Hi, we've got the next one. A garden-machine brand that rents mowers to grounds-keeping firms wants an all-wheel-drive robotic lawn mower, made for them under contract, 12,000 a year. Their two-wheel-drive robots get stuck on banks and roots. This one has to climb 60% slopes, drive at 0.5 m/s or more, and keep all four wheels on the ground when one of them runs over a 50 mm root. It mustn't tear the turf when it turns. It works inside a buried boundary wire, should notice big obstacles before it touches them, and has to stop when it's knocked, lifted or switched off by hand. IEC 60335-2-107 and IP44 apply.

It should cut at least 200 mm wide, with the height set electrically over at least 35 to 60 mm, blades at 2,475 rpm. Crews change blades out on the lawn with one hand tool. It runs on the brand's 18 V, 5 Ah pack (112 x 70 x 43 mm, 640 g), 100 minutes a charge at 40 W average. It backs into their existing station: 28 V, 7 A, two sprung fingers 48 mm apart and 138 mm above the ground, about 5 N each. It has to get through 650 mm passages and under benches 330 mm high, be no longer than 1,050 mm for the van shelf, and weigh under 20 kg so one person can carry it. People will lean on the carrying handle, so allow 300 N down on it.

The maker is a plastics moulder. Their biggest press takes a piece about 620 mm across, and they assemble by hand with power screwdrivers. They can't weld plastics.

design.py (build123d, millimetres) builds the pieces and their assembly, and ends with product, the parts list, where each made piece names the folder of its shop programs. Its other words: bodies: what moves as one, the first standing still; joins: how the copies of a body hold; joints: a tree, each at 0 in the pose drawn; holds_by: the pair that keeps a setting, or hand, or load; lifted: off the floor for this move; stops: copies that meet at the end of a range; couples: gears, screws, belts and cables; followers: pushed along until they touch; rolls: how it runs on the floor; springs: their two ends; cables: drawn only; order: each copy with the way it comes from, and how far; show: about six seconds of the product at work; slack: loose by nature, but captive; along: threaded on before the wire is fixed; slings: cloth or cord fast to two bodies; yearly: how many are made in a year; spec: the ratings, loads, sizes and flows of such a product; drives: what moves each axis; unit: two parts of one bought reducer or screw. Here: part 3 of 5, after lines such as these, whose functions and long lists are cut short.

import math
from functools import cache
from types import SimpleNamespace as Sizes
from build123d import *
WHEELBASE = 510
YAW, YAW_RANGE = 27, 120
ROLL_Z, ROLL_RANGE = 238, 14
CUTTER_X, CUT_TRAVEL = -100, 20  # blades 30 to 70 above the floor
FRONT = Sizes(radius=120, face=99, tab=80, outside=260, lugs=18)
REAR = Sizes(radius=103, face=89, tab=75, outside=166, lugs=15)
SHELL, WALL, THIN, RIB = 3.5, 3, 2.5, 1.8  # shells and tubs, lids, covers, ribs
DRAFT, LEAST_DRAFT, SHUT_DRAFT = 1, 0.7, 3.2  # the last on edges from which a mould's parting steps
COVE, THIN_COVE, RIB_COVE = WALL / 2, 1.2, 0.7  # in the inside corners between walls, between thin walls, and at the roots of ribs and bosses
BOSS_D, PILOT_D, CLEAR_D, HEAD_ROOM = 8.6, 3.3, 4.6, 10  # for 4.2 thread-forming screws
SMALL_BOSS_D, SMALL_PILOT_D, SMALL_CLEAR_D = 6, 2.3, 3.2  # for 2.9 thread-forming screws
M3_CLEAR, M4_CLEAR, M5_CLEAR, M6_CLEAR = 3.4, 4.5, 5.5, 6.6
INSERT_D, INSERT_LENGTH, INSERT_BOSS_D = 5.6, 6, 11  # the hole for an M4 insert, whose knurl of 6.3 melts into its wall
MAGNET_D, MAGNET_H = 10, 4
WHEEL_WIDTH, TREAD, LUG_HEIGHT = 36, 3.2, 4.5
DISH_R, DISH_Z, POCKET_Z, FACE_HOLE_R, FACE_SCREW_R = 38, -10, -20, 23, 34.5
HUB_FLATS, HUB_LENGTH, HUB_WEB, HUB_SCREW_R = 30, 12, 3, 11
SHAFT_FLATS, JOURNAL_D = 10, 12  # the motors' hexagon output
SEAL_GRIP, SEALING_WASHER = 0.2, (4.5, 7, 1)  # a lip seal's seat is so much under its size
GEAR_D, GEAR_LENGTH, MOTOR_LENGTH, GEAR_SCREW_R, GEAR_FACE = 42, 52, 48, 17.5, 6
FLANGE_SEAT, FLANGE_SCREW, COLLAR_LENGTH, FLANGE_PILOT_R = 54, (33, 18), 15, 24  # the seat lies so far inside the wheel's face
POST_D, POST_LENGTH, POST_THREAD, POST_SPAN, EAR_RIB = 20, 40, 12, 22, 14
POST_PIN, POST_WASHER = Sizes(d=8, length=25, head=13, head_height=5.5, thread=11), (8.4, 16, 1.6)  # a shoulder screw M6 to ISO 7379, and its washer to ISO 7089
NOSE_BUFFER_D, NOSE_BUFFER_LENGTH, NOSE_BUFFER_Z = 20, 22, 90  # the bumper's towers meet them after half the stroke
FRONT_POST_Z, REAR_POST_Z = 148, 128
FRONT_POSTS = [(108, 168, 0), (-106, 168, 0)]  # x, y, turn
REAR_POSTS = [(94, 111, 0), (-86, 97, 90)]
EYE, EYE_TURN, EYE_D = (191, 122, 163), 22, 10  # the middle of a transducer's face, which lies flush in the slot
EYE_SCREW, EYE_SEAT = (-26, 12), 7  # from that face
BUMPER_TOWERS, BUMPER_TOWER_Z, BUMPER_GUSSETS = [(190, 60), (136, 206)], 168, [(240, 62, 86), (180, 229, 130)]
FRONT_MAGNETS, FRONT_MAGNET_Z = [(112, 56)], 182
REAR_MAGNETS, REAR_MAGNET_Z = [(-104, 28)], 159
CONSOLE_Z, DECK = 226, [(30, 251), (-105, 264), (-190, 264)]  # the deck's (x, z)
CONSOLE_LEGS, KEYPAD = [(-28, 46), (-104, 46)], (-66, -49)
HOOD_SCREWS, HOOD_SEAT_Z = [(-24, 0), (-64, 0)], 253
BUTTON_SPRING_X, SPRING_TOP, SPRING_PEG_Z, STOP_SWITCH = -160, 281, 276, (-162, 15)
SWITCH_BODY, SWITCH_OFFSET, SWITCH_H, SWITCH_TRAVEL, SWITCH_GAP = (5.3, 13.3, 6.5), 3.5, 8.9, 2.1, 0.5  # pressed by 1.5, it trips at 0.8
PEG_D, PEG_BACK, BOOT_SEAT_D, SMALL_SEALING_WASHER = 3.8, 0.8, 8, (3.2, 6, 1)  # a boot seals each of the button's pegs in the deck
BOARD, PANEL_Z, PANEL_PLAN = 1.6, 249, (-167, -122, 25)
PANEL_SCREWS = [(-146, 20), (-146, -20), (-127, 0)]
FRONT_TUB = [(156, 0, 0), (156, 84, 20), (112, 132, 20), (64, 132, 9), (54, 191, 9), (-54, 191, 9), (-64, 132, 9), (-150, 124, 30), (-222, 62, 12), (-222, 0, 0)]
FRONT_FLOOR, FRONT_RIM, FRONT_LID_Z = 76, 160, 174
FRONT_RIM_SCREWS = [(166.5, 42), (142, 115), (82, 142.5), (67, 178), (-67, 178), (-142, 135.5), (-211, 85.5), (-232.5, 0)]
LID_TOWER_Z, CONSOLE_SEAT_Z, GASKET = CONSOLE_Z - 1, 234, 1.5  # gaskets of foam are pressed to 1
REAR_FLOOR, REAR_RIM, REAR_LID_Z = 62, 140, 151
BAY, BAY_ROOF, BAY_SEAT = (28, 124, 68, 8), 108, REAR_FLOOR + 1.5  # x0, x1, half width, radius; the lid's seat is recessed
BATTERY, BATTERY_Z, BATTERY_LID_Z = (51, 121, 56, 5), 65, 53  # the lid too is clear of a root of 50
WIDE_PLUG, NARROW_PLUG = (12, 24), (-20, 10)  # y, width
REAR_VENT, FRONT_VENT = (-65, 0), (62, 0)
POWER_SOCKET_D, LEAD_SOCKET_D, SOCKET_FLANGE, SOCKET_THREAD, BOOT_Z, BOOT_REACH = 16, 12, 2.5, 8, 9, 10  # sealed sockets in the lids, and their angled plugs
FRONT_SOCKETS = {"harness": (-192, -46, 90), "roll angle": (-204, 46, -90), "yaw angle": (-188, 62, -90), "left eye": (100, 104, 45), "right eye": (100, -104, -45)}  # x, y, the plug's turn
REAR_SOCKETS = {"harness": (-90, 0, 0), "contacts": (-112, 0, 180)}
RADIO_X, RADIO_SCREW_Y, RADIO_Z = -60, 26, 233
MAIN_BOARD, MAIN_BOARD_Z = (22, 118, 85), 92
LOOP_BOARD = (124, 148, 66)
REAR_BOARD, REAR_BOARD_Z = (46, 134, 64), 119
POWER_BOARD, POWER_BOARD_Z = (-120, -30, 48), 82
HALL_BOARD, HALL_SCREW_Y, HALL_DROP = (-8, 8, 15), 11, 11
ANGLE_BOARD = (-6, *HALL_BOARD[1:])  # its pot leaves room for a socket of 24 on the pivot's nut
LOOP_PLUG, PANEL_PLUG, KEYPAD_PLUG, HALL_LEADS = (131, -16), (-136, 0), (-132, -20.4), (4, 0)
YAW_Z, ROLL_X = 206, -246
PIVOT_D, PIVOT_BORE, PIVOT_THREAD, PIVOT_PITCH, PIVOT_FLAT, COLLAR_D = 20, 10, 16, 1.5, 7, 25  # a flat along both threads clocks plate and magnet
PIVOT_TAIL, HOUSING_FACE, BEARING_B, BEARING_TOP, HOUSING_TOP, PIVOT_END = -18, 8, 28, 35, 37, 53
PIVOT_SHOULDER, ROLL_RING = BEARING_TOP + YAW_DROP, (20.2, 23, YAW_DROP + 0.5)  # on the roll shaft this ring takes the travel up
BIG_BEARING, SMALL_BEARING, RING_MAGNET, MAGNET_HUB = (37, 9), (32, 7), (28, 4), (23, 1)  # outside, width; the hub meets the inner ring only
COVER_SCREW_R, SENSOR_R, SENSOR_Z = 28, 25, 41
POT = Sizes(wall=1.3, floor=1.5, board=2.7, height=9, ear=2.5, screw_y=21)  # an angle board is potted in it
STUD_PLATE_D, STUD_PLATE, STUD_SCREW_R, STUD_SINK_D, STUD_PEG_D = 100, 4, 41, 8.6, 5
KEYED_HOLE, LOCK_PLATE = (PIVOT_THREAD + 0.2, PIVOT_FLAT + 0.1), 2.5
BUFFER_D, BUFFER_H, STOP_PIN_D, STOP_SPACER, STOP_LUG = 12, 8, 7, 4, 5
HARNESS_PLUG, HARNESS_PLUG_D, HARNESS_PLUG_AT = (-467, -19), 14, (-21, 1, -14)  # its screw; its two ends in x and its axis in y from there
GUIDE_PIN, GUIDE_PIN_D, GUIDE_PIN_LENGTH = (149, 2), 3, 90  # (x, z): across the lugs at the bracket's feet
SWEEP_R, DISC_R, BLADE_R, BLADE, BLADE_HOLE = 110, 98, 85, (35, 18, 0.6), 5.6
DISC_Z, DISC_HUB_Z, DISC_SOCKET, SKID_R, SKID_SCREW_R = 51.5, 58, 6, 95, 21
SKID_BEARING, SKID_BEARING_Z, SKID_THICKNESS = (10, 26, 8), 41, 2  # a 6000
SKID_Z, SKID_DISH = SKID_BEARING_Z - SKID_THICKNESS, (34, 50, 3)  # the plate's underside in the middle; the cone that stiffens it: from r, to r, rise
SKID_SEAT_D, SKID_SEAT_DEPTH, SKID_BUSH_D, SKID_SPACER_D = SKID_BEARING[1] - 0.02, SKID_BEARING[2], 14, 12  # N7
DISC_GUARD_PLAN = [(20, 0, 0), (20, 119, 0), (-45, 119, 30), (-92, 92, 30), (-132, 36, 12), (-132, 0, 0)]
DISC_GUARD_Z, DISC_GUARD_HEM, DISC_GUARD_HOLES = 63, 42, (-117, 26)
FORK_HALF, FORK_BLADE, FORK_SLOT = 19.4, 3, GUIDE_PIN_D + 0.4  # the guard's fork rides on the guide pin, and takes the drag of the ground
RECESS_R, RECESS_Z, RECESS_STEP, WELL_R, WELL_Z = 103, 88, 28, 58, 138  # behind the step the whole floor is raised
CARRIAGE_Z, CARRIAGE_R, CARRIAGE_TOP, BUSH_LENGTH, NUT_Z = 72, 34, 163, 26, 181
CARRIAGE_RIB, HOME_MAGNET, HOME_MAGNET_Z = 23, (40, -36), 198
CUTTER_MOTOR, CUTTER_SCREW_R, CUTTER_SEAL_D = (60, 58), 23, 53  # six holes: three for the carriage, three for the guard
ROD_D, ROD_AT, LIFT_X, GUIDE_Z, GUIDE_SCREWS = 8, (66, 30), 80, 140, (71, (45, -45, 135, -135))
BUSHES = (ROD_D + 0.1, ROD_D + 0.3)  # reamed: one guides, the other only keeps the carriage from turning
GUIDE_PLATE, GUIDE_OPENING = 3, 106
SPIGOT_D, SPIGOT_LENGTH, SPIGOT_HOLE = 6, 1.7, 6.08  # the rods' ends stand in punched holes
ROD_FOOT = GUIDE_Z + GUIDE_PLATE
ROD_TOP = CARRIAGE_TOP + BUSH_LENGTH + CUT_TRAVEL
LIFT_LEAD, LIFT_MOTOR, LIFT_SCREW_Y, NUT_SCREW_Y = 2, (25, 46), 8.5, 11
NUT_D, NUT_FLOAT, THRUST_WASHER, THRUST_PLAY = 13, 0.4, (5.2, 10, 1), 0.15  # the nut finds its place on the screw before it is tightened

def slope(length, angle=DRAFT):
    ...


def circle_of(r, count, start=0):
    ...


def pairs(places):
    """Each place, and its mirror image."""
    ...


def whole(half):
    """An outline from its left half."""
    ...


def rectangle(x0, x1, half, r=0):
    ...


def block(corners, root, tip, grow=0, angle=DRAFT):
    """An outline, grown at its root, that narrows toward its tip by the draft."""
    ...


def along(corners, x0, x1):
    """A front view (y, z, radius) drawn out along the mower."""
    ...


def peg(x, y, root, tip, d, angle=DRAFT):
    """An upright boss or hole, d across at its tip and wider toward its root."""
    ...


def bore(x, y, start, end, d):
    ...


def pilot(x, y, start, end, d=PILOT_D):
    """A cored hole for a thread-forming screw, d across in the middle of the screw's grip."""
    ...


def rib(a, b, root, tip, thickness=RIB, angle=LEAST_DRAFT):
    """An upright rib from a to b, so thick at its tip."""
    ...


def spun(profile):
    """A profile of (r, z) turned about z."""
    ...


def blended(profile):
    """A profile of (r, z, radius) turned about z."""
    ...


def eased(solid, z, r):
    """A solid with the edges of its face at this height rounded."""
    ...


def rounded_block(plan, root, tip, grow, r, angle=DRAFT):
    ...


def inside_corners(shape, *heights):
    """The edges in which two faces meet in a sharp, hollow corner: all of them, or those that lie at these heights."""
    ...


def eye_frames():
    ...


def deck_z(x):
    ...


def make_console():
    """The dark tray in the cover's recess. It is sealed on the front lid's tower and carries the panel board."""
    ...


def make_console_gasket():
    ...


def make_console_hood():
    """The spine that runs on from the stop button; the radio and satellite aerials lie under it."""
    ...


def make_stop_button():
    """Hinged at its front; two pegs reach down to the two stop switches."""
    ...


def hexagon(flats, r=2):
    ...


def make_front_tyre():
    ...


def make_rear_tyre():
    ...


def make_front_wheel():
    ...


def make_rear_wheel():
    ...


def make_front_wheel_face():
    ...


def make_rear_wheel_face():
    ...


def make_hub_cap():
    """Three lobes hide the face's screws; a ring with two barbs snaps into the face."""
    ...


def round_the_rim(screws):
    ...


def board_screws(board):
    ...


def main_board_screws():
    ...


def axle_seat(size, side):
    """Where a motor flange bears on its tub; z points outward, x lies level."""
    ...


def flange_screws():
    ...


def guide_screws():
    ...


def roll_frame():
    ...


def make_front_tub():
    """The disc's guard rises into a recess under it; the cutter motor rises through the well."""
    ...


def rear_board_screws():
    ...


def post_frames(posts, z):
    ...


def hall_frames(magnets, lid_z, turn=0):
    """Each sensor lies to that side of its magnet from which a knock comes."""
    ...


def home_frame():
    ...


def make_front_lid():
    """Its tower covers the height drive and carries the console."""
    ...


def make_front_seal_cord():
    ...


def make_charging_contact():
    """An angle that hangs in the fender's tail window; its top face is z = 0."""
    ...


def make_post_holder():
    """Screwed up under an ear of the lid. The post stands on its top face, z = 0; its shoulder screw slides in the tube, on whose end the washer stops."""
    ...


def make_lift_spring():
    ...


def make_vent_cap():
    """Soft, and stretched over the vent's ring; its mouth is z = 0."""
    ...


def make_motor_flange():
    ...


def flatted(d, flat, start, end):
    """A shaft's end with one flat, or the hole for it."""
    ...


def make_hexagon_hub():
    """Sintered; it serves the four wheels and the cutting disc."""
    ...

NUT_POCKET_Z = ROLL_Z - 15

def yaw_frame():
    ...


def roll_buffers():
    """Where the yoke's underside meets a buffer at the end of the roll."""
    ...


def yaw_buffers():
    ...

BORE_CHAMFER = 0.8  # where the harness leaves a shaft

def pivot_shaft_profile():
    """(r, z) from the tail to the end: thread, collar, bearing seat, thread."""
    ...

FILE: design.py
def make_pivot_shaft():
    """Hollow for the harness. One is the yaw stud, one the roll shaft."""
    r, c = PIVOT_BORE / 2, BORE_CHAMFER
    with BuildPart() as part:
        with BuildSketch(Plane.XZ):
            Polygon((r, PIVOT_TAIL + c), (r + c, PIVOT_TAIL), *pivot_shaft_profile(), (r + c, PIVOT_END), (r, PIVOT_END - c), align=None)
        revolve(axis=Axis.Z)
        add([block(rectangle(PIVOT_FLAT, COLLAR_D, PIVOT_THREAD), start, end, angle=0) for start, end in ((PIVOT_TAIL - 1, 0), (PIVOT_SHOULDER, PIVOT_END + 1))], mode=Mode.SUBTRACT)
    return part.part


SPACER = Sizes(outside=23.6, bore=20.2, flange=31.4, flange_width=2, lead_in=0.6, length=BEARING_B - HOUSING_FACE - BIG_BEARING[1])


def make_pivot_spacer():
    """Its flange centres it in the barrel until the shaft comes."""
    s = SPACER
    half = [(s.bore / 2, s.lead_in), (s.bore / 2 + s.lead_in, 0), (s.outside / 2, 0), (s.outside / 2, (s.length - s.flange_width) / 2), (s.flange / 2, (s.length - s.flange_width) / 2)]
    return turned(*half, *((r, s.length - z) for r, z in reversed(half)))


LOCK_PLATE_PLAN = rectangle(-13, ROLL_Z - NUT_POCKET_Z - 0.2, 18, 2)


def make_lock_plate():
    """Under the roll shaft's foot nut: it stands on the floor of the arm's pocket, and keys the shaft."""
    with BuildPart() as part:
        add(block(LOCK_PLATE_PLAN, 0, LOCK_PLATE, angle=0))
        add(flatted(*KEYED_HOLE, -1, LOCK_PLATE + 1), mode=Mode.SUBTRACT)
    return part.part


def pot_plan():
    return rectangle(*ANGLE_BOARD, 2)


def make_sensor_pot():
    """An angle board lies on its two pegs, and is potted."""
    with BuildPart() as part:
        add([block(pot_plan(), 0, POT.height, 0.5 + POT.wall), block(rectangle(-4, 4, POT.screw_y + 4, 3.5), 0, POT.ear)])
        add(rounded_block(pot_plan(), POT.height, POT.floor, 0.4, POT.floor / 2), mode=Mode.SUBTRACT)
        for side in (1, -1):
            add([peg(0, side * HALL_SCREW_Y, 1, POT.board, 5), peg(0, side * HALL_SCREW_Y, 1, POT.board + BOARD, SMALL_CLEAR_D - 0.2)])
            add(bore(0, side * POT.screw_y, -1, POT.height, M3_CLEAR), mode=Mode.SUBTRACT)
    return part.part


def make_potting():
    with BuildPart() as part:
        add(block(pot_plan(), POT.height, POT.height - 2.5, 0.4))
        add(bore(*HALL_LEADS, 0, POT.height + 1, 3.1), mode=Mode.SUBTRACT)
    return part.part


def make_bearing_cover():
    """Holds the large bearing's outer ring in its seat, and carries the lip seal."""
    face = HOUSING_FACE
    with BuildPart() as part:
        add(peg(0, 0, face, 1.5, 37.5))
        add(peg(0, 0, face, face - WALL, 45))
        with PolarLocations(0, 3):
            add([peg(COVER_SCREW_R, 0, face, face - WALL, 10), rib((20, 0), (COVER_SCREW_R, 0), face, face - WALL, 9, DRAFT)])
            add(bore(COVER_SCREW_R, 0, 0, face + 1, M4_CLEAR), mode=Mode.SUBTRACT)
        add([bore(0, 0, 3, face + 1, 32 - SEAL_GRIP), bore(0, 0, 0, face, 27)], mode=Mode.SUBTRACT)
    return part.part


def make_stud_plate():
    """Its screws are sunk, so that the arm's stop lug reaches down to the plate."""
    with BuildPart() as part:
        with BuildSketch():
            Circle(STUD_PLATE_D / 2)
            with Locations(*yaw_buffers()):
                Circle(2, mode=Mode.SUBTRACT)
            with Locations((STUD_SCREW_R, 0)):
                Circle(STUD_PEG_D / 2, mode=Mode.SUBTRACT)
        extrude(amount=STUD_PLATE)
        add(flatted(*KEYED_HOLE, -1, STUD_PLATE + 1), mode=Mode.SUBTRACT)
        with Locations(*((x, y, STUD_PLATE) for x, y in circle_of(STUD_SCREW_R, 6, 30))):
            CounterSinkHole(CLEAR_D / 2, STUD_SINK_D / 2, counter_sink_angle=90)
    return part.part


# ---------------------------------------------------------------- cutter and height drive (about the cutter's axis)
def cutter_screws(guard):
    return circle_of(CUTTER_SCREW_R, 3, 60 * guard)

def carriage_moulding():
    """The motor's cup. Its mouth rises in a collar, from which deep ribs run to the two guide bushes and the lead nut's seat."""
    top, (rod_x, rod_y), r, crest = CARRIAGE_TOP, ROD_AT, CARRIAGE_R, CARRIAGE_TOP + CARRIAGE_RIB
    plate = [(LIFT_X + 11, -18, 8), (LIFT_X + 11, 18, 8), (rod_x + 6, rod_y + 9, 8), (-r - 7, rod_y + 11, 38), (-r - 7, -rod_y - 11, 38), (rod_x + 6, -rod_y - 9, 8)]
    with BuildPart() as part:
        add([eased(peg(0, 0, top + 1, CARRIAGE_Z, 2 * r), CARRIAGE_Z, WALL), block(plate, top, top + WALL), peg(0, 0, top + 1, crest, 2 * r + 3.4, LEAST_DRAFT)])
        fillet(inside_corners(part.part, top), COVE)
        add([peg(LIFT_X, 0, top + 1, NUT_Z, 19), peg(*HOME_MAGNET, top, HOME_MAGNET_Z, MAGNET_D + 4, LEAST_DRAFT)])
        for side in (1, -1):
            y = side * rod_y
            add([peg(rod_x, y, top + 1, top + BUSH_LENGTH, ROD_D + 5.6), peg(LIFT_X, side * NUT_SCREW_Y, top + 1, NUT_Z, SMALL_BOSS_D)])
            add([rib((rod_x, y), root, top + 1, crest - 0.5, 2.4) for root in ((13, side * (r - 2)), (r - 2, side * 6))])
            add(rib((rod_x, y), (LIFT_X, side * NUT_SCREW_Y), top + 1, NUT_Z - 3, 2.2))
            add([peg(rod_x, y, top - 1, top + BUSH_LENGTH + 1, ROD_D - 1.4, DRAFT), pilot(LIFT_X, side * NUT_SCREW_Y, NUT_Z + 1, NUT_Z - 9, SMALL_PILOT_D),
                 peg(LIFT_X, side * NUT_SCREW_Y, top - 1, NUT_Z - 8, SMALL_CLEAR_D)], mode=Mode.SUBTRACT)
        add(rib((r, 0), (LIFT_X - 8, 0), top + 1, NUT_Z - 3, 2.2))
        fillet(inside_corners(part.part, top + WALL), 1)
        add([bore(*HOME_MAGNET, HOME_MAGNET_Z + 1, HOME_MAGNET_Z - MAGNET_H, MAGNET_D - 0.2), peg(*HOME_MAGNET, HOME_MAGNET_Z, top + WALL, MAGNET_D - 2, LEAST_DRAFT)], mode=Mode.SUBTRACT)
        add([eased(peg(0, 0, crest + 1, CUTTER_FACE, 2 * (r - WALL)), CUTTER_FACE, 1), peg(LIFT_X, 0, top - 1, NUT_Z + 1, NUT_D + 2 * NUT_FLOAT, LEAST_DRAFT), bore(0, 0, CARRIAGE_Z - 1, CARRIAGE_Z + 5, 18.1),
             *(bore(x, y, CARRIAGE_Z - 1, CARRIAGE_Z + 5, M4_CLEAR) for x, y in cutter_screws(False) + cutter_screws(True))], mode=Mode.SUBTRACT)
        groove = CARRIAGE_Z + WALL - 1.5, CARRIAGE_Z + WALL + 1  # for the O-ring under the motor's face
        add(bore(0, 0, *groove, CUTTER_SEAL_D + 5.2) - bore(0, 0, *groove, CUTTER_SEAL_D), mode=Mode.SUBTRACT)
    return part.part


def make_cutter_carriage():
    with BuildPart() as part:
        add(carriage_moulding())
        add([bore(x, y, CARRIAGE_TOP - 1, CARRIAGE_TOP + BUSH_LENGTH + 1, d) for (x, y), d in zip(pairs([ROD_AT]), BUSHES)], mode=Mode.SUBTRACT)
    return part.part


GUIDE_PLAN = [(LIFT_X + 16, 0, 0), (LIFT_X + 16, 14, 8), (58, 60, 8), (0, 68, 80), (-59, 59, 10), (-68, 0, 80)]
LIFT_PILOT_D, LIFT_HOLE_D, LIFT_SINK_D = 7.1, 3.4, 7


def guide_holes():
    """(d, x, y) of the holes that are punched."""
    return [(GUIDE_OPENING, 0, 0), (LIFT_PILOT_D, LIFT_X, 0), *((CLEAR_D, x, y) for x, y in guide_screws()), *((SPIGOT_HOLE, x, y) for x, y in pairs([ROD_AT]))]


def make_guide_base():
    """A steel plate: it clamps the bellows on the well, and carries the guide rods and the height motor."""
    with BuildPart() as part:
        add(block(whole(GUIDE_PLAN), 0, GUIDE_PLATE, angle=0))
        add([bore(x, y, -1, GUIDE_PLATE + 1, d) for d, x, y in guide_holes()], mode=Mode.SUBTRACT)
        with Locations(*((x, y, GUIDE_PLATE) for x, y in pairs([(LIFT_X, LIFT_SCREW_Y)]))):
            CounterSinkHole(LIFT_HOLE_D / 2, LIFT_SINK_D / 2, counter_sink_angle=90)
    return part.part


ROD_THREAD = 11


def make_guide_rod():
    length, r = ROD_TOP - ROD_FOOT, ROD_D / 2
    spigot, hole = SPIGOT_D / 2, [(0, ROD_THREAD + 4), (1.65, ROD_THREAD + 3), (1.65, ROD_THREAD), (2, ROD_THREAD), (2, 0)]
    end = [*((a, b - SPIGOT_LENGTH) for a, b in hole), (spigot - 0.3, -SPIGOT_LENGTH), (spigot, 0.3 - SPIGOT_LENGTH), (spigot, 0), (r - 0.3, 0), (r, 0.3)]
    with BuildPart() as part:
        with BuildSketch(Plane.XZ):
            Polygon(*end, *((a, length - b) for a, b in reversed(end)), align=None)
        revolve(axis=Axis.Z)
    return part.part


BRIDGE_THICKNESS, BRIDGE_JOURNAL = 2, 5.3


def bridge_plan():
    rod_x, rod_y = ROD_AT
    return [(LIFT_X + 8, -8, 6), (LIFT_X + 8, 8, 6), (rod_x + 6, rod_y + 8, 5), (rod_x - 8, rod_y + 8, 5), (rod_x - 8, -rod_y - 8, 5), (rod_x + 6, -rod_y - 8, 5)]


def make_guide_bridge():
    with BuildPart() as part:
        add(block(bridge_plan(), 0, BRIDGE_THICKNESS, angle=0))
        add([bore(LIFT_X, 0, -1, 3, BRIDGE_JOURNAL), *(bore(x, y, -1, 3, SPIGOT_HOLE) for x, y in pairs([ROD_AT]))], mode=Mode.SUBTRACT)
    return part.part


BELLOWS_WALL, BELLOWS_FOLDS = 1.6, [(53, 134), (42, 124.5), (53, 114.5), (42, 104.5), (51, 95.5)]  # (r, z) of its inside
CUFF_R, CUFF_Z = CARRIAGE_R - 0.6, CARRIAGE_Z + 8  # stretched over the carriage, and tied


def bellows_inside():
    return [(GUIDE_OPENING / 2, GUIDE_Z), *BELLOWS_FOLDS, (CUFF_R + 0.15, CUFF_Z + 8.5), (CUFF_R, CUFF_Z)]


def make_bellows():
    inside = bellows_inside()
    outside = [(r + BELLOWS_WALL * (1.4 if 0 < k < len(inside) - 1 else 1.2), z - 0.8 * (k in (len(inside) - 2, len(inside) - 3))) for k, (r, z) in enumerate(inside)]
    with BuildPart() as part:
        with BuildSketch(Plane.XZ):
            Polygon(*inside, *outside[:0:-1], (outside[1][0], WELL_Z - 0.4), (WELL_R + 5, WELL_Z - 0.4), (WELL_R + 5, GUIDE_Z), align=None)
        revolve(axis=Axis.Z)
    return part.part


def make_disc_guard():
    """Screwed under the carriage, so that its rim stands beside and behind the blades at every height; it is open in front, where the grass comes in."""
    plan, z, top = whole(DISC_GUARD_PLAN), DISC_GUARD_Z, DISC_GUARD_Z + THIN
    mouth = [(x + 20 * (x > 0), y, r) for x, y, r in plan]
    pin_x, pin_z = ROLL_X + GUIDE_PIN[1] - CUTTER_X, ROLL_Z - GUIDE_PIN[0]
    tip, reach = pin_z + CUT_TRAVEL + 5, FORK_SLOT / 2 + FORK_BLADE + 0.8
    with BuildPart() as part:
        add([block(plan, z, top), block(plan, z, DISC_GUARD_HEM), peg(0, 0, z, top, 2 * DISC_R), block(rectangle(pin_x - reach - 2, DISC_GUARD_PLAN[-1][0] + 1, FORK_HALF + 2), z, top)])
        add(rounded_block(mouth, DISC_GUARD_HEM - 1, z, -THIN, THIN_COVE), mode=Mode.SUBTRACT)
        add(spun([(0, z), (CARRIAGE_R + 9, z), (CARRIAGE_R + 1, CARRIAGE_Z), (0, CARRIAGE_Z)]))
        fillet(inside_corners(part.part, top), THIN)
        add(block(rectangle(pin_x - reach, pin_x + reach, FORK_HALF), top - 1, tip, -0.1, 0.5))
        fillet(inside_corners(part.part, top), COVE)
        with PolarLocations(0, 8, 22.5):
            add(rib((CARRIAGE_R + 3, 0), (DISC_R - 4, 0), top - 1, top + 2))
        fillet(inside_corners(part.part, top), RIB_COVE)
        add([eased(rib((pin_x, -30), (pin_x, 30), tip + 1, top, FORK_SLOT, 0.5), top, COVE),
             blended([(0, z, 0), (CARRIAGE_R + 6, z, 0), (CARRIAGE_R, CARRIAGE_Z - THIN, THIN), (0, CARRIAGE_Z - THIN, 0)])], mode=Mode.SUBTRACT)
        holes = [(0, 0, 36.4), *((x, y, 8.6) for x, y in cutter_screws(False)), *((x, y, M4_CLEAR) for x, y in cutter_screws(True)), *((x, y, 5) for x, y in pairs([DISC_GUARD_HOLES]))]
        add([bore(x, y, z - 1, CARRIAGE_Z + 1, d) for x, y, d in holes], mode=Mode.SUBTRACT)
    return part.part


def make_cutting_disc():
    hub, z = DISC_HUB_Z, DISC_Z
    with BuildPart() as part:
        with BuildSketch(Plane.XZ):
            Polygon((0, z), (DISC_R - 1, z), (DISC_R, z + 1), (DISC_R - 0.2, z + 7), (DISC_R - 2.3, z + 7), (DISC_R - 2.6, z + WALL), (34.6, z + WALL), (26.6, hub), (0, hub), align=None)
        revolve(axis=Axis.Z)
        add(block(hexagon(HUB_FLATS), hub - 1, hub + DISC_SOCKET, WALL))
        with PolarLocations(0, 6):
            add(rib((19, 0), (DISC_R - 2, 0), z + 1, z + 6))
        add(spun([(0, z), (34, z), (26, hub - WALL), (0, hub - WALL)]), mode=Mode.SUBTRACT)
        with PolarLocations(BLADE_R, 3):
            add(peg(0, 0, z + 1, z + INSERT_LENGTH + 3.5, INSERT_BOSS_D))
            add(bore(0, 0, z - 1, z + INSERT_LENGTH + 1.5, INSERT_D), mode=Mode.SUBTRACT)
        add([block(hexagon(HUB_FLATS), hub + 9, hub, 0.2, LEAST_DRAFT), bore(0, 0, z, hub + 1, SKID_SPACER_D + 0.4), *(bore(x, y, z, hub + 1, M4_CLEAR) for x, y in circle_of(HUB_SCREW_R, 3))], mode=Mode.SUBTRACT)
    return part.part


BLADE_TIP = math.sqrt(SWEEP_R ** 2 - (BLADE[1] / 2) ** 2) - BLADE_R
BLADE_BEVEL, BLADE_LAND = 15, 0.1


def blade_plan():
    length, width, _ = BLADE
    heel = BLADE_TIP - length
    return [(BLADE_TIP, -width / 2, 0), (BLADE_TIP, width / 2, 0), (-2, width / 2, 0), (heel, 4.5, 1), (heel, -4.5, 1), (-2, -width / 2, 0)]


def make_blade():
    """Double-edged; it hangs on its screw at the origin."""
    _, width, thickness = BLADE
    with BuildPart() as part:
        add(block(blade_plan(), 0, thickness, angle=0))
        for side in (1, -1):
            edge = side * width / 2
            add(along([(edge, BLADE_LAND, 0), (edge, 2, 0), (edge - side * (2 - BLADE_LAND) / slope(1, BLADE_BEVEL), 2, 0)], -20, 40), mode=Mode.SUBTRACT)
        add(bore(0, 0, -1, 2, BLADE_HOLE), mode=Mode.SUBTRACT)
    return part.part


BLADE_SCREW = Sizes(head=9, head_height=2.4, shoulder=5.2, play=1.6, length=6, socket=3, neck=3.1, relief=1)


def make_blade_screw():
    """A shoulder screw M4; z = 0 is the shoulder's face, and the thread points up."""
    # its thread gets a locking patch after plating
    s = BLADE_SCREW
    under = -s.play - s.head_height
    with BuildPart() as part:
        with BuildSketch(Plane.XZ):
            Polygon((0, s.length), (2, s.length), (2, s.relief), (s.neck / 2, s.relief), (s.neck / 2, 0), (s.shoulder / 2, 0), (s.shoulder / 2, -s.play), (s.head / 2, -s.play), (s.head / 2, under + 0.6), (s.head / 2 - 0.6, under), (0, under), align=None)
        revolve(axis=Axis.Z)
        with BuildSketch(Plane.XY.offset(under)):
            RegularPolygon(s.socket / 2, 6, major_radius=False)
        extrude(amount=2, mode=Mode.SUBTRACT)
    return part.part


SKID_ACCESS_D, SKID_HOLE_D, SKID_HUB_R = 11, 23, 26


def skid_profile():
    """(r, z) of the plate's underside."""
    start, end, rise = SKID_DISH
    return [(0, 0), (start, 0), (end, rise), (SKID_R, rise)]


def skid_holes():
    return [(SKID_HOLE_D, 0, 0), *((d, x, y) for d, r in ((SMALL_CLEAR_D, SKID_SCREW_R), (SKID_ACCESS_D, BLADE_R)) for x, y in circle_of(r, 3))]


def make_skid_plate():
    """A pressed dish; it holds the bearing's outer ring in the hub."""
    with BuildPart() as part:
        with BuildSketch(Plane.XZ):
            Polygon(*skid_profile(), *((r, z + SKID_THICKNESS) for r, z in reversed(skid_profile())), align=None)
        revolve(axis=Axis.Z)
        add([bore(x, y, -1, 10, d) for d, x, y in skid_holes()], mode=Mode.SUBTRACT)
    return part.part


def skid_hub_moulding():
    lip, cored, wall = SKID_SEAT_DEPTH, SKID_SEAT_D / 2 - 0.45, SKID_SEAT_D / 2 + 2.6
    with BuildPart() as part:
        with BuildSketch(Plane.XZ):
            Polygon((cored + slope(lip), 0), (SKID_HUB_R, 0), (SKID_HUB_R - 0.1, THIN), (wall + 0.1, THIN), (wall - 0.1, lip + 2), (SKID_HOLE_D / 2, lip + 2), (SKID_HOLE_D / 2, lip), (cored, lip), align=None)
        revolve(axis=Axis.Z)
        with PolarLocations(SKID_SCREW_R, 3):
            add([peg(0, 0, 1, lip + 1.5, SMALL_BOSS_D), rib((0, 0), (wall - 1 - SKID_SCREW_R, 0), 1, lip + 1)])
            add(pilot(0, 0, -1, lip + 2, SMALL_PILOT_D), mode=Mode.SUBTRACT)
        with PolarLocations(0, 3, 60):
            add(rib((wall - 1, 0), (SKID_HUB_R - 1, 0), 1, lip - 1))
    return part.part


def make_skid_hub():
    """The bored seat of the skid plate's bearing; it lies on the plate at z = 0."""
    with BuildPart() as part:
        add(skid_hub_moulding())
        add(bore(0, 0, -1, SKID_SEAT_DEPTH, SKID_SEAT_D), mode=Mode.SUBTRACT)
    return part.part


def make_skid_cap():
    """Clamps the plate and covers the bearing; it lies under the plate at z = 0."""
    r = SKID_HUB_R + 1
    with BuildPart() as part:
        with BuildSketch(Plane.XZ):
            Polygon((r, 0), (r - 0.4, -4.6), (r - 1, -5.2), (r - 1.8, -5.2), (r - 2.1, -THIN), (13, -THIN), (10, -4), (0, -4), (0, -1.6), (9.2, -1.6), (12, 0), align=None)
        revolve(axis=Axis.Z)
        add([bore(x, y, 1, -4, SMALL_CLEAR_D) for x, y in circle_of(SKID_SCREW_R, 3)], mode=Mode.SUBTRACT)
    return part.part


SKID_BUSH = Sizes(flange=2, length=SKID_BEARING[2] - 0.2, journal=SKID_BEARING[0] + 0.01, bore=5.3, sink=11.4)  # k5


def make_skid_bush():
    """The bearing's journal; the centre screw is sunk in its flange, whose top is z = 0."""
    b = SKID_BUSH
    return turned((b.sink / 2, -b.flange), (SKID_BUSH_D / 2, -b.flange), (SKID_BUSH_D / 2, 0), (b.journal / 2, 0), (b.journal / 2, b.length - 0.4), (b.journal / 2 - 0.4, b.length), (b.bore / 2, b.length),
                  (b.bore / 2, (b.sink - b.bore) / 2 - b.flange))


# ---------------------------------------------------------------- circuit boards
def bare_board(size, screws):
    with BuildPart() as part:
        add(block(rectangle(*size, 2), 0, BOARD, angle=0))
        add([bore(x, y, -1, BOARD + 1, SMALL_CLEAR_D) for x, y in screws], mode=Mode.SUBTRACT)
    return part.part


def make_main_board():
    return bare_board(MAIN_BOARD, main_board_screws())


def make_rear_board():
    return bare_board(REAR_BOARD, rear_board_screws())


def make_power_board():
    return bare_board(POWER_BOARD, board_screws(POWER_BOARD))


def make_loop_board():
    return bare_board(LOOP_BOARD, board_screws(LOOP_BOARD))


def make_panel_board():
    return bare_board(PANEL_PLAN, PANEL_SCREWS)


def make_hall_board():
    return bare_board(HALL_BOARD, pairs([(0, HALL_SCREW_Y)]))


def make_angle_board():
    """Beside and a little above the ring magnet. Its three-axis sensor reads the angle from the field's direction, and the yaw stud's drop from its strength."""
    return bare_board(ANGLE_BOARD, pairs([(0, HALL_SCREW_Y)]))


BUTTON_SPRING = Sizes(wire=0.7, outer=7.6, coils=6, free=24, fitted=SPRING_TOP - DECK[-1][1])


def make_button_spring():
    s = BUTTON_SPRING
    return ring(s.outer - 2 * s.wire, s.outer, s.fitted)


# ---------------------------------------------------------------- bought parts
def turned(*profile):
    with BuildPart() as part:
        with BuildSketch(Plane.XZ):
            Polygon(*profile, align=None)
        revolve(axis=Axis.Z)
    return part.part


def ring(inside, outside, height, z=0):
    return turned((inside / 2, z), (outside / 2, z), (outside / 2, z + height), (inside / 2, z + height))


def bearing_rings(inside, parting, outside, width):
    """The inner and the outer ring of a ball bearing."""
    ridge = parting + (outside - parting) / 3
    return (ring(inside, parting - 0.1, width) + ring(parting - 1, ridge - 0.1, width / 3, width / 3),
            ring(parting + 0.1, outside, width) - ring(parting - 1, ridge + 0.1, width / 3 + 0.1, width / 3 - 0.05))


def pan_screw(d, length, head, height, point=0):
    tip = [(0.1 * d, -length), (d / 2, 0.8 * d - length)] if point else [(0.38 * d, -length), (d / 2, 0.12 * d - length)]
    return turned((0, -length), *tip, (d / 2, 0), (head / 2, 0), (head / 2, 0.55 * height), (0.32 * head, height), (0, height))


def o_ring(inside, cord):
    with BuildPart() as part:
        Torus((inside + cord) / 2, cord / 2)
    return part.part


def make_pivot_nut():
    with BuildPart() as part:
        with BuildSketch():
            RegularPolygon(12, 6, major_radius=False)
            Circle(PIVOT_THREAD / 2, mode=Mode.SUBTRACT)
        extrude(amount=8)
    return part.part


def motor_case(face, profile, screws):
    """A motor that hangs under its face, with a pilot, a bore for its shaft and tapped holes."""
    with BuildPart() as part:
        add(spun([(JOURNAL_D / 2 + 0.03, face + 2), (9, face + 2), (9, face), *profile, (0, profile[-1][1]), (0, face - 20), (JOURNAL_D / 2 + 0.03, face - 20)]))
        add([bore(x, y, face + 1, face - 9, 4) for x, y in screws], mode=Mode.SUBTRACT)
    return part.part


def motor_shaft(face, hub):
    """An output shaft whose hexagon end fills a hexagon hub that begins at z = hub."""
    end = hub + HUB_LENGTH - HUB_WEB
    with BuildPart() as part:
        add([bore(0, 0, face - 19.9, hub - 0.3, JOURNAL_D), block(hexagon(SHAFT_FLATS, 0.8), hub - 1, end, angle=0)])
        add(bore(0, 0, end + 1, end - 12, 5), mode=Mode.SUBTRACT)
    return part.part


def make_wheel_gearmotor():
    r, gear = GEAR_D / 2, GEAR_FACE - GEAR_LENGTH
    end = gear - MOTOR_LENGTH
    return motor_case(GEAR_FACE, [(r, GEAR_FACE), (r, gear + 1), (r - 1, gear + 1), (r - 1, gear - 1), (r, gear - 1), (r, end + 8), (r - 1.5, end + 8), (r - 1.5, end + 1), (r - 2.5, end)],
                      circle_of(GEAR_SCREW_R, 4, 45))


def make_wheel_shaft():
    return motor_shaft(GEAR_FACE, FLANGE_SEAT - WHEEL_WIDTH)


CUTTER_FACE = CARRIAGE_Z + WALL
CUTTER_HUB = CUTTER_FACE - DISC_HUB_Z - HUB_LENGTH  # from the motor's face down to the hub


def make_cutter_motor():
    d, length = CUTTER_MOTOR
    return motor_case(0, [(d / 2, 0), (d / 2, 4 - length), (d / 2 - 3, 2 - length), (11, 2 - length), (10, -length)], circle_of(CUTTER_SCREW_R, 6))


def make_cutter_shaft():
    return motor_shaft(0, CUTTER_HUB)


def make_height_gearmotor():
    d, length = LIFT_MOTOR
    with BuildPart() as part:
        add(spun([(2.03, 2.5), (3.5, 2.5), (3.5, 0), (d / 2, 0), (d / 2, -19), (d / 2 - 0.4, -19), (d / 2 - 0.4, -length), (0, -length), (0, -10), (2.03, -10)]))
        add([bore(0, side * LIFT_SCREW_Y, 1, -6.5, 3) for side in (1, -1)], mode=Mode.SUBTRACT)
    return part.part


def make_height_shaft():
    with BuildPart() as part:
        add([bore(0, 0, -9.9, 4, 4), flatted(4, 1.5, 3, 12)])
    return part.part


CLIP_Z, CLIP = ROD_TOP + BRIDGE_THICKNESS + THRUST_WASHER[2], Sizes(groove=4, outside=9, thickness=0.7)  # DIN 6799


def make_lead_screw():
    """From the height motor's face. It hangs in the bridge between two thrust washers; its foot slides on the flatted shaft, and takes only torque."""
    shoulder, clip = ROD_TOP - GUIDE_Z - THRUST_WASHER[2] - THRUST_PLAY, CLIP_Z - GUIDE_Z
    groove = [(2.5, clip), (CLIP.groove / 2, clip), (CLIP.groove / 2, clip + CLIP.thickness + 0.05), (2.5, clip + CLIP.thickness + 0.05)]
    with BuildPart() as part:
        add(spun([(0, 4), (5, 4), (5, 15), (4, 15), (4, shoulder), (2.5, shoulder), *groove, (2.5, clip + 2.5), (0, clip + 2.5)]))
        add(flatted(4.05, 1.53, 3, 13), mode=Mode.SUBTRACT)
    return part.part


def make_lead_nut():
    with BuildPart() as part:
        add([block(rectangle(-8, 8, NUT_SCREW_Y + 4, 5), 0, 2.5, angle=0), bore(0, 0, 0, -5, NUT_D)])
        add([bore(0, 0, 3, -6, 8.1), *(bore(0, side * NUT_SCREW_Y, -1, 3, 2.9 + 2 * NUT_FLOAT) for side in (1, -1))], mode=Mode.SUBTRACT)
    return part.part


def make_clip():
    with BuildPart() as part:
        add(ring(CLIP.groove, CLIP.outside, CLIP.thickness))
        add(block(rectangle(0, CLIP.outside, 1.67), -1, 2, angle=0), mode=Mode.SUBTRACT)
    return part.part


def make_guide_pin():
    r, end = GUIDE_PIN_D / 2, GUIDE_PIN_LENGTH
    return turned((0, 0), (r - 0.3, 0), (r, 0.3), (r, end - 0.3), (r - 0.3, end), (0, end))


def make_shell_post():
    r, top, deep = POST_D / 2, POST_LENGTH, POST_THREAD
    return turned((3, 0), (r, 0), (r, 9), (r - 1, 13), (r - 1, top - 13), (r, top - 9), (r, top), (3, top), (3, top - deep), (0, top - deep), (0, deep), (3, deep))


def make_post_screw():
    """A shoulder screw; z = 0 is the shoulder's face, and the thread points up."""
    s = POST_PIN
    return turned((0, s.thread), (2.4, s.thread), (3, s.thread - 0.6), (3, 0), (s.d / 2, 0), (s.d / 2, -s.length), (s.head / 2, -s.length), (s.head / 2, -s.length - s.head_height), (0, -s.length - s.head_height))


def make_angle_magnet():
    hub, step = MAGNET_HUB
    with BuildPart() as part:
        add([bore(0, 0, 0, step, hub), bore(0, 0, step, step + RING_MAGNET[1], RING_MAGNET[0])])
        add(flatted(*KEYED_HOLE, -1, 10), mode=Mode.SUBTRACT)
    return part.part


def make_peg_boot():
    """Snapped into the deck, whose top is z = 0; its neck grips a peg of the stop button."""
    r, neck = BOOT_SEAT_D / 2, PEG_D / 2 - 0.1
    return turned((r - 0.7, -THIN - 0.8), (r + 0.5, -THIN - 0.8), (r + 0.5, -THIN), (r + 0.15, -THIN), (r + 0.15, 0), (r + 1.4, 0), (r + 1.4, 1), (r + 0.2, 3), (neck + 1, 5), (neck + 1, 7), (neck, 7),
                  (neck, 4.6), (r - 0.7, 2.6))


def socket(d):
    """Sealed by the gasket under its flange, z = 0."""
    return turned((0, -SOCKET_THREAD), (d / 2, -SOCKET_THREAD), (d / 2, 0), (d / 2 + 3, 0), (d / 2 + 3, SOCKET_FLANGE), (d / 2 - 1, SOCKET_FLANGE), (d / 2 - 1, BOOT_Z + 1), (0, BOOT_Z + 1))


def socket_nut(d):
    with BuildPart() as part:
        with BuildSketch():
            RegularPolygon(d / 2 + 2, 6, major_radius=False, rotation=30)
            Circle(d / 2, mode=Mode.SUBTRACT)
        extrude(amount=3)
    return part.part


def angled_plug(d):
    """On its socket; the leads leave along x."""
    with BuildPart() as part:
        add([bore(0, 0, SOCKET_FLANGE, BOOT_Z + 6, d + 2), Solid.make_cylinder(d / 4 + 0.5, d / 2 + BOOT_REACH, Plane((0, 0, BOOT_Z), z_dir=(1, 0, 0)))])
        add(bore(0, 0, 0, BOOT_Z + 1.3, d - 2.04), mode=Mode.SUBTRACT)
    return part.part


def make_bellows_tie():
    r = CUFF_R + 1.2 * BELLOWS_WALL - 0.1
    with BuildPart() as part:
        add(ring(2 * r, 2 * r + 2.6, 4.8))
        with Locations((-r - 0.6, 0, 2.4)):
            Box(5, 6, 6.4, align=(Align.MAX, Align.CENTER, Align.CENTER))
    return part.part


PLUG_X, PLUG_Z, PLUG_HEIGHT = BATTERY[0] + 14, BATTERY_Z + 2, 10


def make_battery():
    with BuildPart() as part:
        add(rounded_block(rectangle(*BATTERY), BAY_ROOF, BATTERY_Z, 0, 3, 0))
        add(Solid.make_box(15, 58, PLUG_HEIGHT + 4, Plane((PLUG_X - 15, -30, BATTERY_Z - 1))), mode=Mode.SUBTRACT)
        add([Solid.make_box(9, width - 2, PLUG_HEIGHT - 2, Plane((PLUG_X - 1, y - width / 2 + 1, PLUG_Z + 1))) for y, width in (WIDE_PLUG, NARROW_PLUG)], mode=Mode.SUBTRACT)
    return part.part


def battery_plug(width):
    with BuildPart() as part:
        Box(14, width, PLUG_HEIGHT, align=(Align.MAX, Align.CENTER, Align.MIN))
        with Locations((0, 0, 1)):
            Box(7.5, width - 1.94, PLUG_HEIGHT - 2, align=(Align.MIN, Align.CENTER, Align.MIN))
        with Locations((-7, 0, 0)):
            Box(10, 4, 1.5, align=(Align.CENTER, Align.CENTER, Align.MAX))
    return part.part


def make_harness_plug():
    """An in-line plug and socket on a foot that one screw holds."""
    (start, end, y), r = HARNESS_PLUG_AT, HARNESS_PLUG_D / 2
    with BuildPart() as part:
        add([block([(4, 3.5, 2), (-4, 3.5, 2), (-4, y, 0), (4, y, 0)], 0, 2, angle=0), Solid.make_cylinder(r, end - start, Plane((start, y, r - 1), z_dir=(1, 0, 0)))])
        add(bore(0, 0, -1, 3, M3_CLEAR), mode=Mode.SUBTRACT)
    return part.part


def make_ultrasonic_sensor():
    """The transducer's face lies on the origin and looks along x."""
    (x, y), r = EYE_SCREW, EYE_D / 2
    with BuildPart() as part:
        add([Solid.make_cylinder(r, 12, Plane((0, 0, 0), z_dir=(-1, 0, 0))), block(rectangle(x - 4, -11, r + 1, 1), -r - 0.5, EYE_SEAT, angle=0), block(rectangle(x - 3.8, x + 3.8, y + 4, 3), EYE_SEAT - 2, EYE_SEAT, angle=0)])
        add([bore(x, side * y, 0, EYE_SEAT + 1, SMALL_CLEAR_D) for side in (1, -1)], mode=Mode.SUBTRACT)
    return part.part


def make_radio_module():
    with BuildPart() as part:
        add([block(rectangle(-7, 7, RADIO_SCREW_Y + 5, 4), 0, 2, angle=0), rounded_block(rectangle(-26, 26, 21, 4), 0, 12, 0, 2, 0)])
        add([bore(0, side * RADIO_SCREW_Y, -1, 3, SMALL_CLEAR_D) for side in (1, -1)], mode=Mode.SUBTRACT)
    return part.part


def make_keypad():
    with BuildPart() as part:
        add(block(rectangle(-25, 25, 8.5, 3), 0, 0.8, angle=0))
        add([peg(x, 0, 0.5, 1.4, 9, 40) for x in (-16, 0, 16)])
    return part.part


def make_stop_switch():
    """Its plunger stands on the origin."""
    with BuildPart() as part:
        with Locations((0, -SWITCH_OFFSET, 0)):
            Box(*SWITCH_BODY, align=(Align.CENTER, Align.CENTER, Align.MIN))
        add(bore(0, 0, SWITCH_H, 2, 2), mode=Mode.SUBTRACT)
    return part.part


# ---------------------------------------------------------------- where things stand
REAR_FRAME = Pos(-WHEELBASE, 0, 0) * Rot(0, 0, YAW)
CUTTER = Pos(CUTTER_X, 0, 0)
FLIP = Rot(180, 0, 0)
SEATS = [axle_seat(FRONT, 1), axle_seat(FRONT, -1), REAR_FRAME * axle_seat(REAR, 1), REAR_FRAME * axle_seat(REAR, -1)]
WHEELS = [seat * Pos(0, 0, FLANGE_SEAT) * Rot(0, 0, turn) for seat, turn in zip(SEATS, (-90, 90, -90, 90))]
HUBS = [*(place * Pos(0, 0, -WHEEL_WIDTH) for place in WHEELS), CUTTER * Pos(0, 0, DISC_HUB_Z + HUB_LENGTH) * FLIP]
PIVOTS = [yaw_frame(), roll_frame()]  # the housings
SHAFTS = [REAR_FRAME * Pos(0, 0, YAW_Z), roll_frame()]
POSTS = [*post_frames(FRONT_POSTS, FRONT_POST_Z), *(REAR_FRAME * place for place in post_frames(REAR_POSTS, REAR_POST_Z))]
HALLS = [*hall_frames(FRONT_MAGNETS, FRONT_LID_Z, 180), *(REAR_FRAME * place for place in hall_frames(REAR_MAGNETS, REAR_LID_Z))]
POTS = [place * Pos(SENSOR_R, 0, SENSOR_Z) for place in PIVOTS]
ANGLE_MAGNETS = [place * Pos(0, 0, z) for place, z in zip(SHAFTS, (PIVOT_SHOULDER, BEARING_TOP + ROLL_RING[2]))]
SOCKETS = {**{name: Pos(x, y, FRONT_LID_Z) * Rot(0, 0, turn) for name, (x, y, turn) in FRONT_SOCKETS.items()},
           **{"rear " + name: REAR_FRAME * Pos(x, y, REAR_LID_Z) * Rot(0, 0, turn) for name, (x, y, turn) in REAR_SOCKETS.items()}}
POWER_SOCKETS, LEAD_SOCKETS = ([place for name, place in SOCKETS.items() if name.endswith("harness") == power] for power in (True, False))
NOSE_BUFFERS = [Pos(FRONT_TUB[0][0] - slope(FRONT_RIM - NOSE_BUFFER_Z), y, NOSE_BUFFER_Z) * Rot(0, 90 + DRAFT, 0) for _, y in pairs(BUMPER_TOWERS[:1])]
BLADES = [CUTTER * Rot(0, 0, 120 * k) * Pos(BLADE_R, 0, DISC_Z) for k in range(3)]
SWITCHES = [Pos(x, y, PANEL_Z + BOARD) * Rot(0, 0, 180 * (y < 0)) for x, y in pairs([STOP_SWITCH])]
KEYPAD_PLACE = Pos(*KEYPAD, deck_z(KEYPAD[0])) * Rot(0, math.degrees(math.atan2(DECK[1][1] - DECK[0][1], DECK[0][0] - DECK[1][0])), 0)
HERE = Location()


def down(places, z, frame=HERE):
    """Screws that are driven from above, or along a frame's -z."""
    return [frame * Pos(x, y, z) for x, y, *_ in places]


def up(places, z, frame=HERE):
    return [place * FLIP for place in down(places, z, frame)]


if __name__ == "__main__":
    screw, small_screw = pan_screw(4.2, 16, 8, 3.49, True), pan_screw(2.9, 9.5, 5.5, 2.41, True)
    long_small_screw, sunk_screw = pan_screw(2.9, 13, 5.5, 2.41, True), turned((0, 0), (4.2, 0), (2.1, -2.1), (2.1, -12.6), (0.4, -16), (0, -16))
    m3, m4, long_m4, m5, m6 = pan_screw(3, 10, 5.6, 2.4), pan_screw(4, 10, 8, 3.1), pan_screw(4, 12, 8, 3.1), pan_screw(5, 10, 9.5, 3.7), pan_screw(6, 12, 12, 4.6)
    m3_sunk = turned((0, 0), (3.36, 0), (1.5, -1.86), (1.5, -8), (0, -8))
    centre_screw = turned((0, 0), (5.6, 0), (2.5, -3.1), (2.5, -29.4), (1.9, -30), (0, -30))
    stop_screw = turned((0, 4), (3.15, 4), (3.5, 3.6), (3.5, 0), (2, 0), (2, -7.5), (1.55, -8), (0, -8))
    stops = down(yaw_buffers(), YAW_Z, REAR_FRAME) + up(roll_buffers(), 1.5, roll_frame())
    insert, magnet, membrane = ring(4, INSERT_D, INSERT_LENGTH, -INSERT_LENGTH), turned((0, 0), (MAGNET_D / 2, 0), (MAGNET_D / 2, MAGNET_H), (0, MAGNET_H)), turned((0, 0), (9.5, 0), (9.5, 0.6), (0, 0.6))
    gearmotor, wheel_shaft, flange, hub, cap = make_wheel_gearmotor(), make_wheel_shaft(), make_motor_flange(), make_hexagon_hub(), make_hub_cap()
    front_wheel, front_tyre, front_face = make_front_wheel(), make_front_tyre(), make_front_wheel_face()
    rear_wheel, rear_tyre, rear_face = make_rear_wheel(), make_rear_tyre(), make_rear_wheel_face()
    shaft_seal, flange_seal, pivot_seal = ring(JOURNAL_D, 22, 5), o_ring(2 * FLANGE_PILOT_R, 2), ring(COLLAR_D, 32, 4)
    washer, stop_spacer, buffer = ring(*SEALING_WASHER), ring(4.3, STOP_PIN_D, STOP_SPACER), ring(STOP_PIN_D - 0.4, BUFFER_D, BUFFER_H)
    angle_board, pot, potting, boot, small_washer = make_angle_board(), make_sensor_pot(), make_potting(), make_peg_boot(), ring(*SMALL_SEALING_WASHER)
    power_socket, power_nut, power_plug, lead_socket, lead_nut, lead_plug = (part(d) for d in (POWER_SOCKET_D, LEAD_SOCKET_D) for part in (socket, socket_nut, angled_plug))
    post_screw, post_washer, lift_spring, thrust_washer = make_post_screw(), ring(*POST_WASHER), make_lift_spring(), ring(*THRUST_WASHER)

    nose_buffer = turned((0, 0), (NOSE_BUFFER_D / 2, 0), (NOSE_BUFFER_D / 2, NOSE_BUFFER_LENGTH - 2), (NOSE_BUFFER_D / 2 - 2, NOSE_BUFFER_LENGTH), (0, NOSE_BUFFER_LENGTH))
    post, holder, hall, eye, contact, switch = make_shell_post(), make_post_holder(), make_hall_board(), make_ultrasonic_sensor(), make_charging_contact(), make_stop_switch()
    shaft, spacer, cover, nut, ring_magnet = make_pivot_shaft(), make_pivot_spacer(), make_bearing_cover(), make_pivot_nut(), make_angle_magnet()
    (big_inner, big_outer), (small_inner, small_outer) = bearing_rings(PIVOT_D, 25.5, *BIG_BEARING), bearing_rings(PIVOT_D, 24, *SMALL_BEARING)
    rod, blade, blade_screw = make_guide_rod(), make_blade(), make_blade_screw()
    plunger = turned((0, SWITCH_TRAVEL + 2), (0.95, SWITCH_TRAVEL + 2), (0.95, SWITCH_H), (0, SWITCH_H))
    holder_screws = [(-POST_SPAN, 0), (POST_SPAN, 0)]
    hall_screws = pairs([(0, HALL_SCREW_Y)])
    assembly = Compound(children=[
        # front chassis
        make_front_tub(),  # Front tub-1
        make_front_lid(),  # Front lid-1
        make_front_seal_cord(),  # Front seal cord-1
        *[place * screw for place in down(round_the_rim(FRONT_RIM_SCREWS), FRONT_RIM + WALL)],  # Front rim screw
        Pos(0, 0, MAIN_BOARD_Z) * make_main_board(),  # Main board-1
        Pos(0, 0, MAIN_BOARD_Z) * make_loop_board(),  # Loop board-1
        *[place * small_screw for place in down(main_board_screws() + board_screws(LOOP_BOARD), MAIN_BOARD_Z + BOARD)],  # Front board screw
        *[place * hall for place in [*HALLS, home_frame()]],  # Hall board
        *[place * small_screw for place in [*(p for frame in HALLS for p in up(hall_screws, 0, frame)), *down(hall_screws, BOARD, home_frame())]],  # Hall board screw
        *[place * power_socket for place in POWER_SOCKETS],  # Power socket
        *[place * Pos(0, 0, -WALL - 3) * power_nut for place in POWER_SOCKETS],  # Power socket nut
        *[place * power_plug for place in POWER_SOCKETS],  # Power plug
        *[place * lead_socket for place in LEAD_SOCKETS],  # Lead socket
        *[place * Pos(0, 0, -WALL - 3) * lead_nut for place in LEAD_SOCKETS],  # Lead socket nut
        *[place * lead_plug for place in LEAD_SOCKETS],  # Lead plug
        *[place * nose_buffer for place in NOSE_BUFFERS],  # Nose buffer
        *[place * membrane for place in (Pos(*FRONT_VENT, FRONT_LID_Z), REAR_FRAME * Pos(*REAR_VENT, REAR_FLOOR + SHELL))],  # Vent membrane
        Pos(*FRONT_VENT, FRONT_LID_Z + 1) * make_vent_cap(),  # Vent cap-1
        *[place * eye for place in eye_frames()],  # Ultrasonic sensor
        Pos(RADIO_X, 0, RADIO_Z) * make_radio_module(),  # Radio module-1
        *[place * small_screw for place in [*(p for frame in eye_frames() for p in up(pairs([EYE_SCREW]), EYE_SEAT - 2, frame)), *down(pairs([(RADIO_X, RADIO_SCREW_Y)]), RADIO_Z + 2)]],  # Sensor screw
        # wheel drives and wheels: front left, front right, rear left, rear right
        *[seat * flange for seat in SEATS],  # Motor flange
        *[seat * gearmotor for seat in SEATS],  # Wheel gearmotor
        *[place * Pos(0, 0, -FLANGE_SEAT) * wheel_shaft for place in WHEELS],  # Wheel shaft
        *[place * washer for seat in SEATS for place in down(circle_of(GEAR_SCREW_R, 4, 45), GEAR_FACE + WALL, seat)],  # Sealing washer
        *[place * m4 for seat in SEATS for place in down(circle_of(GEAR_SCREW_R, 4, 45), GEAR_FACE + WALL + SEALING_WASHER[2], seat)],  # Gearmotor screw, thread lock
        *[seat * Pos(0, 0, GEAR_FACE + WALL) * shaft_seal for seat in SEATS],  # Shaft seal
        *[seat * Pos(0, 0, -0.75) * flange_seal for seat in SEATS],  # Flange seal
        *[place * screw for seat in SEATS for place in down(flange_screws(), WALL, seat)],  # Flange screw
        *[place * hub for place in HUBS],  # Hexagon hub
        *[place * Pos(0, 0, HUB_LENGTH) * m5 for place in HUBS[:4]],  # Hub screw, thread lock
        *[place * front_wheel for place in WHEELS[:2]],  # Front wheel
        *[place * front_tyre for place in WHEELS[:2]],  # Front tyre
        *[place * front_face for place in WHEELS[:2]],  # Front wheel face
        *[place * rear_wheel for place in WHEELS[2:]],  # Rear wheel
        *[place * rear_tyre for place in WHEELS[2:]],  # Rear tyre
        *[place * rear_face for place in WHEELS[2:]],  # Rear wheel face
        *[place * m4 for frame in HUBS for place in down(circle_of(HUB_SCREW_R, 3), HUB_LENGTH + WALL, frame)],  # Wheel screw, thread lock
        *[place * small_screw for frame in WHEELS for place in down(circle_of(FACE_SCREW_R, 3, 60), DISH_Z, frame)],  # Face screw
        *[place * cap for place in WHEELS],  # Hub cap
        # height drive and cutter
        CUTTER * Pos(0, 0, GUIDE_Z) * make_guide_base(),  # Guide base-1
        *[place * screw for place in down(guide_screws(), ROD_FOOT, CUTTER)],  # Guide base screw
        *[place * rod for place in down(pairs([ROD_AT]), ROD_FOOT, CUTTER)],  # Guide rod
        CUTTER * Pos(0, 0, ROD_TOP) * make_guide_bridge(),  # Guide bridge-1
        *[place * m4 for place in up(pairs([ROD_AT]), GUIDE_Z, CUTTER) + down(pairs([ROD_AT]), ROD_TOP + BRIDGE_THICKNESS, CUTTER)],  # Rod screw, thread lock
        CUTTER * Pos(LIFT_X, 0, GUIDE_Z) * make_height_gearmotor(),  # Height gearmotor-1
        CUTTER * Pos(LIFT_X, 0, GUIDE_Z) * make_height_shaft(),  # Height shaft-1
        *[place * m3_sunk for place in down(pairs([(LIFT_X, LIFT_SCREW_Y)]), ROD_FOOT - 0.1, CUTTER)],  # Height motor screw
        CUTTER * Pos(LIFT_X, 0, GUIDE_Z) * make_lead_screw(),  # Lead screw-1
        *[CUTTER * Pos(LIFT_X, 0, z - THRUST_WASHER[2]) * thrust_washer for z in (ROD_TOP - THRUST_PLAY, CLIP_Z)],  # Thrust washer
        CUTTER * Pos(LIFT_X, 0, CLIP_Z) * make_clip(),  # Lead screw clip-1
        CUTTER * Pos(LIFT_X, 0, NUT_Z) * make_lead_nut(),  # Lead nut-1
        *[place * small_screw for place in down(pairs([(LIFT_X, NUT_SCREW_Y)]), NUT_Z + 2.5, CUTTER)],  # Lead nut screw
        CUTTER * make_cutter_carriage(),  # Cutter carriage-1
        CUTTER * Pos(*HOME_MAGNET, HOME_MAGNET_Z - MAGNET_H) * magnet,  # Home magnet-1
        CUTTER * make_bellows(),  # Bellows-1
        CUTTER * Pos(0, 0, CUFF_Z + 1) * make_bellows_tie(),  # Bellows tie-1
        CUTTER * Pos(0, 0, CUTTER_FACE - 0.75) * o_ring(CUTTER_SEAL_D, 2),  # Cutter motor seal-1
        CUTTER * Pos(0, 0, CUTTER_FACE) * FLIP * make_cutter_motor(),  # Cutter motor-1
        CUTTER * Pos(0, 0, CUTTER_FACE) * FLIP * make_cutter_shaft(),  # Cutter shaft-1
        *[place * m4 for place in up(cutter_screws(False), CARRIAGE_Z, CUTTER)],  # Cutter motor screw, thread lock
        CUTTER * make_disc_guard(),  # Disc guard-1
        *[place * long_m4 for place in up(cutter_screws(True), CARRIAGE_Z - THIN, CUTTER)],  # Disc guard screw, thread lock
        CUTTER * make_cutting_disc(),  # Cutting disc-1
        *[place * FLIP * insert for place in BLADES],  # Blade insert
        *[place * Pos(0, 0, -BLADE_SCREW.play) * blade for place in BLADES],  # Blade
        *[place * blade_screw for place in BLADES],  # Blade screw
        CUTTER * Pos(0, 0, SKID_BEARING_Z + SKID_SEAT_DEPTH) * ring(SKID_BUSH.bore, SKID_SPACER_D, DISC_HUB_Z - SKID_BEARING_Z - SKID_SEAT_DEPTH),  # Skid spacer-1
        CUTTER * Pos(0, 0, SKID_BEARING_Z) * ring(SKID_BEARING[0], 15.1, SKID_BEARING[2]),  # Skid bearing inner ring-1
        CUTTER * Pos(0, 0, SKID_BEARING_Z) * ring(15.3, *SKID_BEARING[1:]),  # Skid bearing outer ring-1
        CUTTER * Pos(0, 0, SKID_BEARING_Z) * make_skid_bush(),  # Skid bush-1
        CUTTER * Pos(0, 0, SKID_BEARING_Z - SKID_BUSH.flange + 0.1) * FLIP * centre_screw,  # Centre screw, thread lock-1
        CUTTER * Pos(0, 0, SKID_BEARING_Z) * make_skid_hub(),  # Skid hub-1
        CUTTER * Pos(0, 0, SKID_Z) * make_skid_plate(),  # Skid plate-1
        CUTTER * Pos(0, 0, SKID_Z) * make_skid_cap(),  # Skid cap-1
        *[place * long_small_screw for place in up(circle_of(SKID_SCREW_R, 3), SKID_Z - THIN, CUTTER)],  # Skid cap screw
        # console
        make_console(),  # Console-1
        Pos(0, 0, (LID_TOWER_Z + CONSOLE_Z - GASKET) / 2) * make_console_gasket(),  # Console gasket-1
        *[place * washer for place in down(pairs(CONSOLE_LEGS), CONSOLE_SEAT_Z + WALL)],  # Console washer
        *[place * screw for place in down(pairs(CONSOLE_LEGS), CONSOLE_SEAT_Z + WALL + SEALING_WASHER[2])],  # Console screw
        *[place * small_washer for place in up(HOOD_SCREWS, HOOD_SEAT_Z - THIN)],  # Hood washer
        *[Pos(x - PEG_BACK, y, DECK[-1][1]) * boot for x, y in pairs([STOP_SWITCH])],  # Peg boot
        make_console_hood(),  # Console hood-1
        Pos(0, 0, PANEL_Z) * make_panel_board(),  # Panel board-1
        *[place * small_screw for place in up(HOOD_SCREWS, HOOD_SEAT_Z - THIN - SMALL_SEALING_WASHER[2]) + up(PANEL_SCREWS, PANEL_Z)],  # Panel screw
        *[place * switch for place in SWITCHES],  # Stop switch
        *[place * plunger for place in SWITCHES],  # Stop switch plunger
        KEYPAD_PLACE * make_keypad(),  # Keypad-1
        make_stop_button(),  # Stop button-1
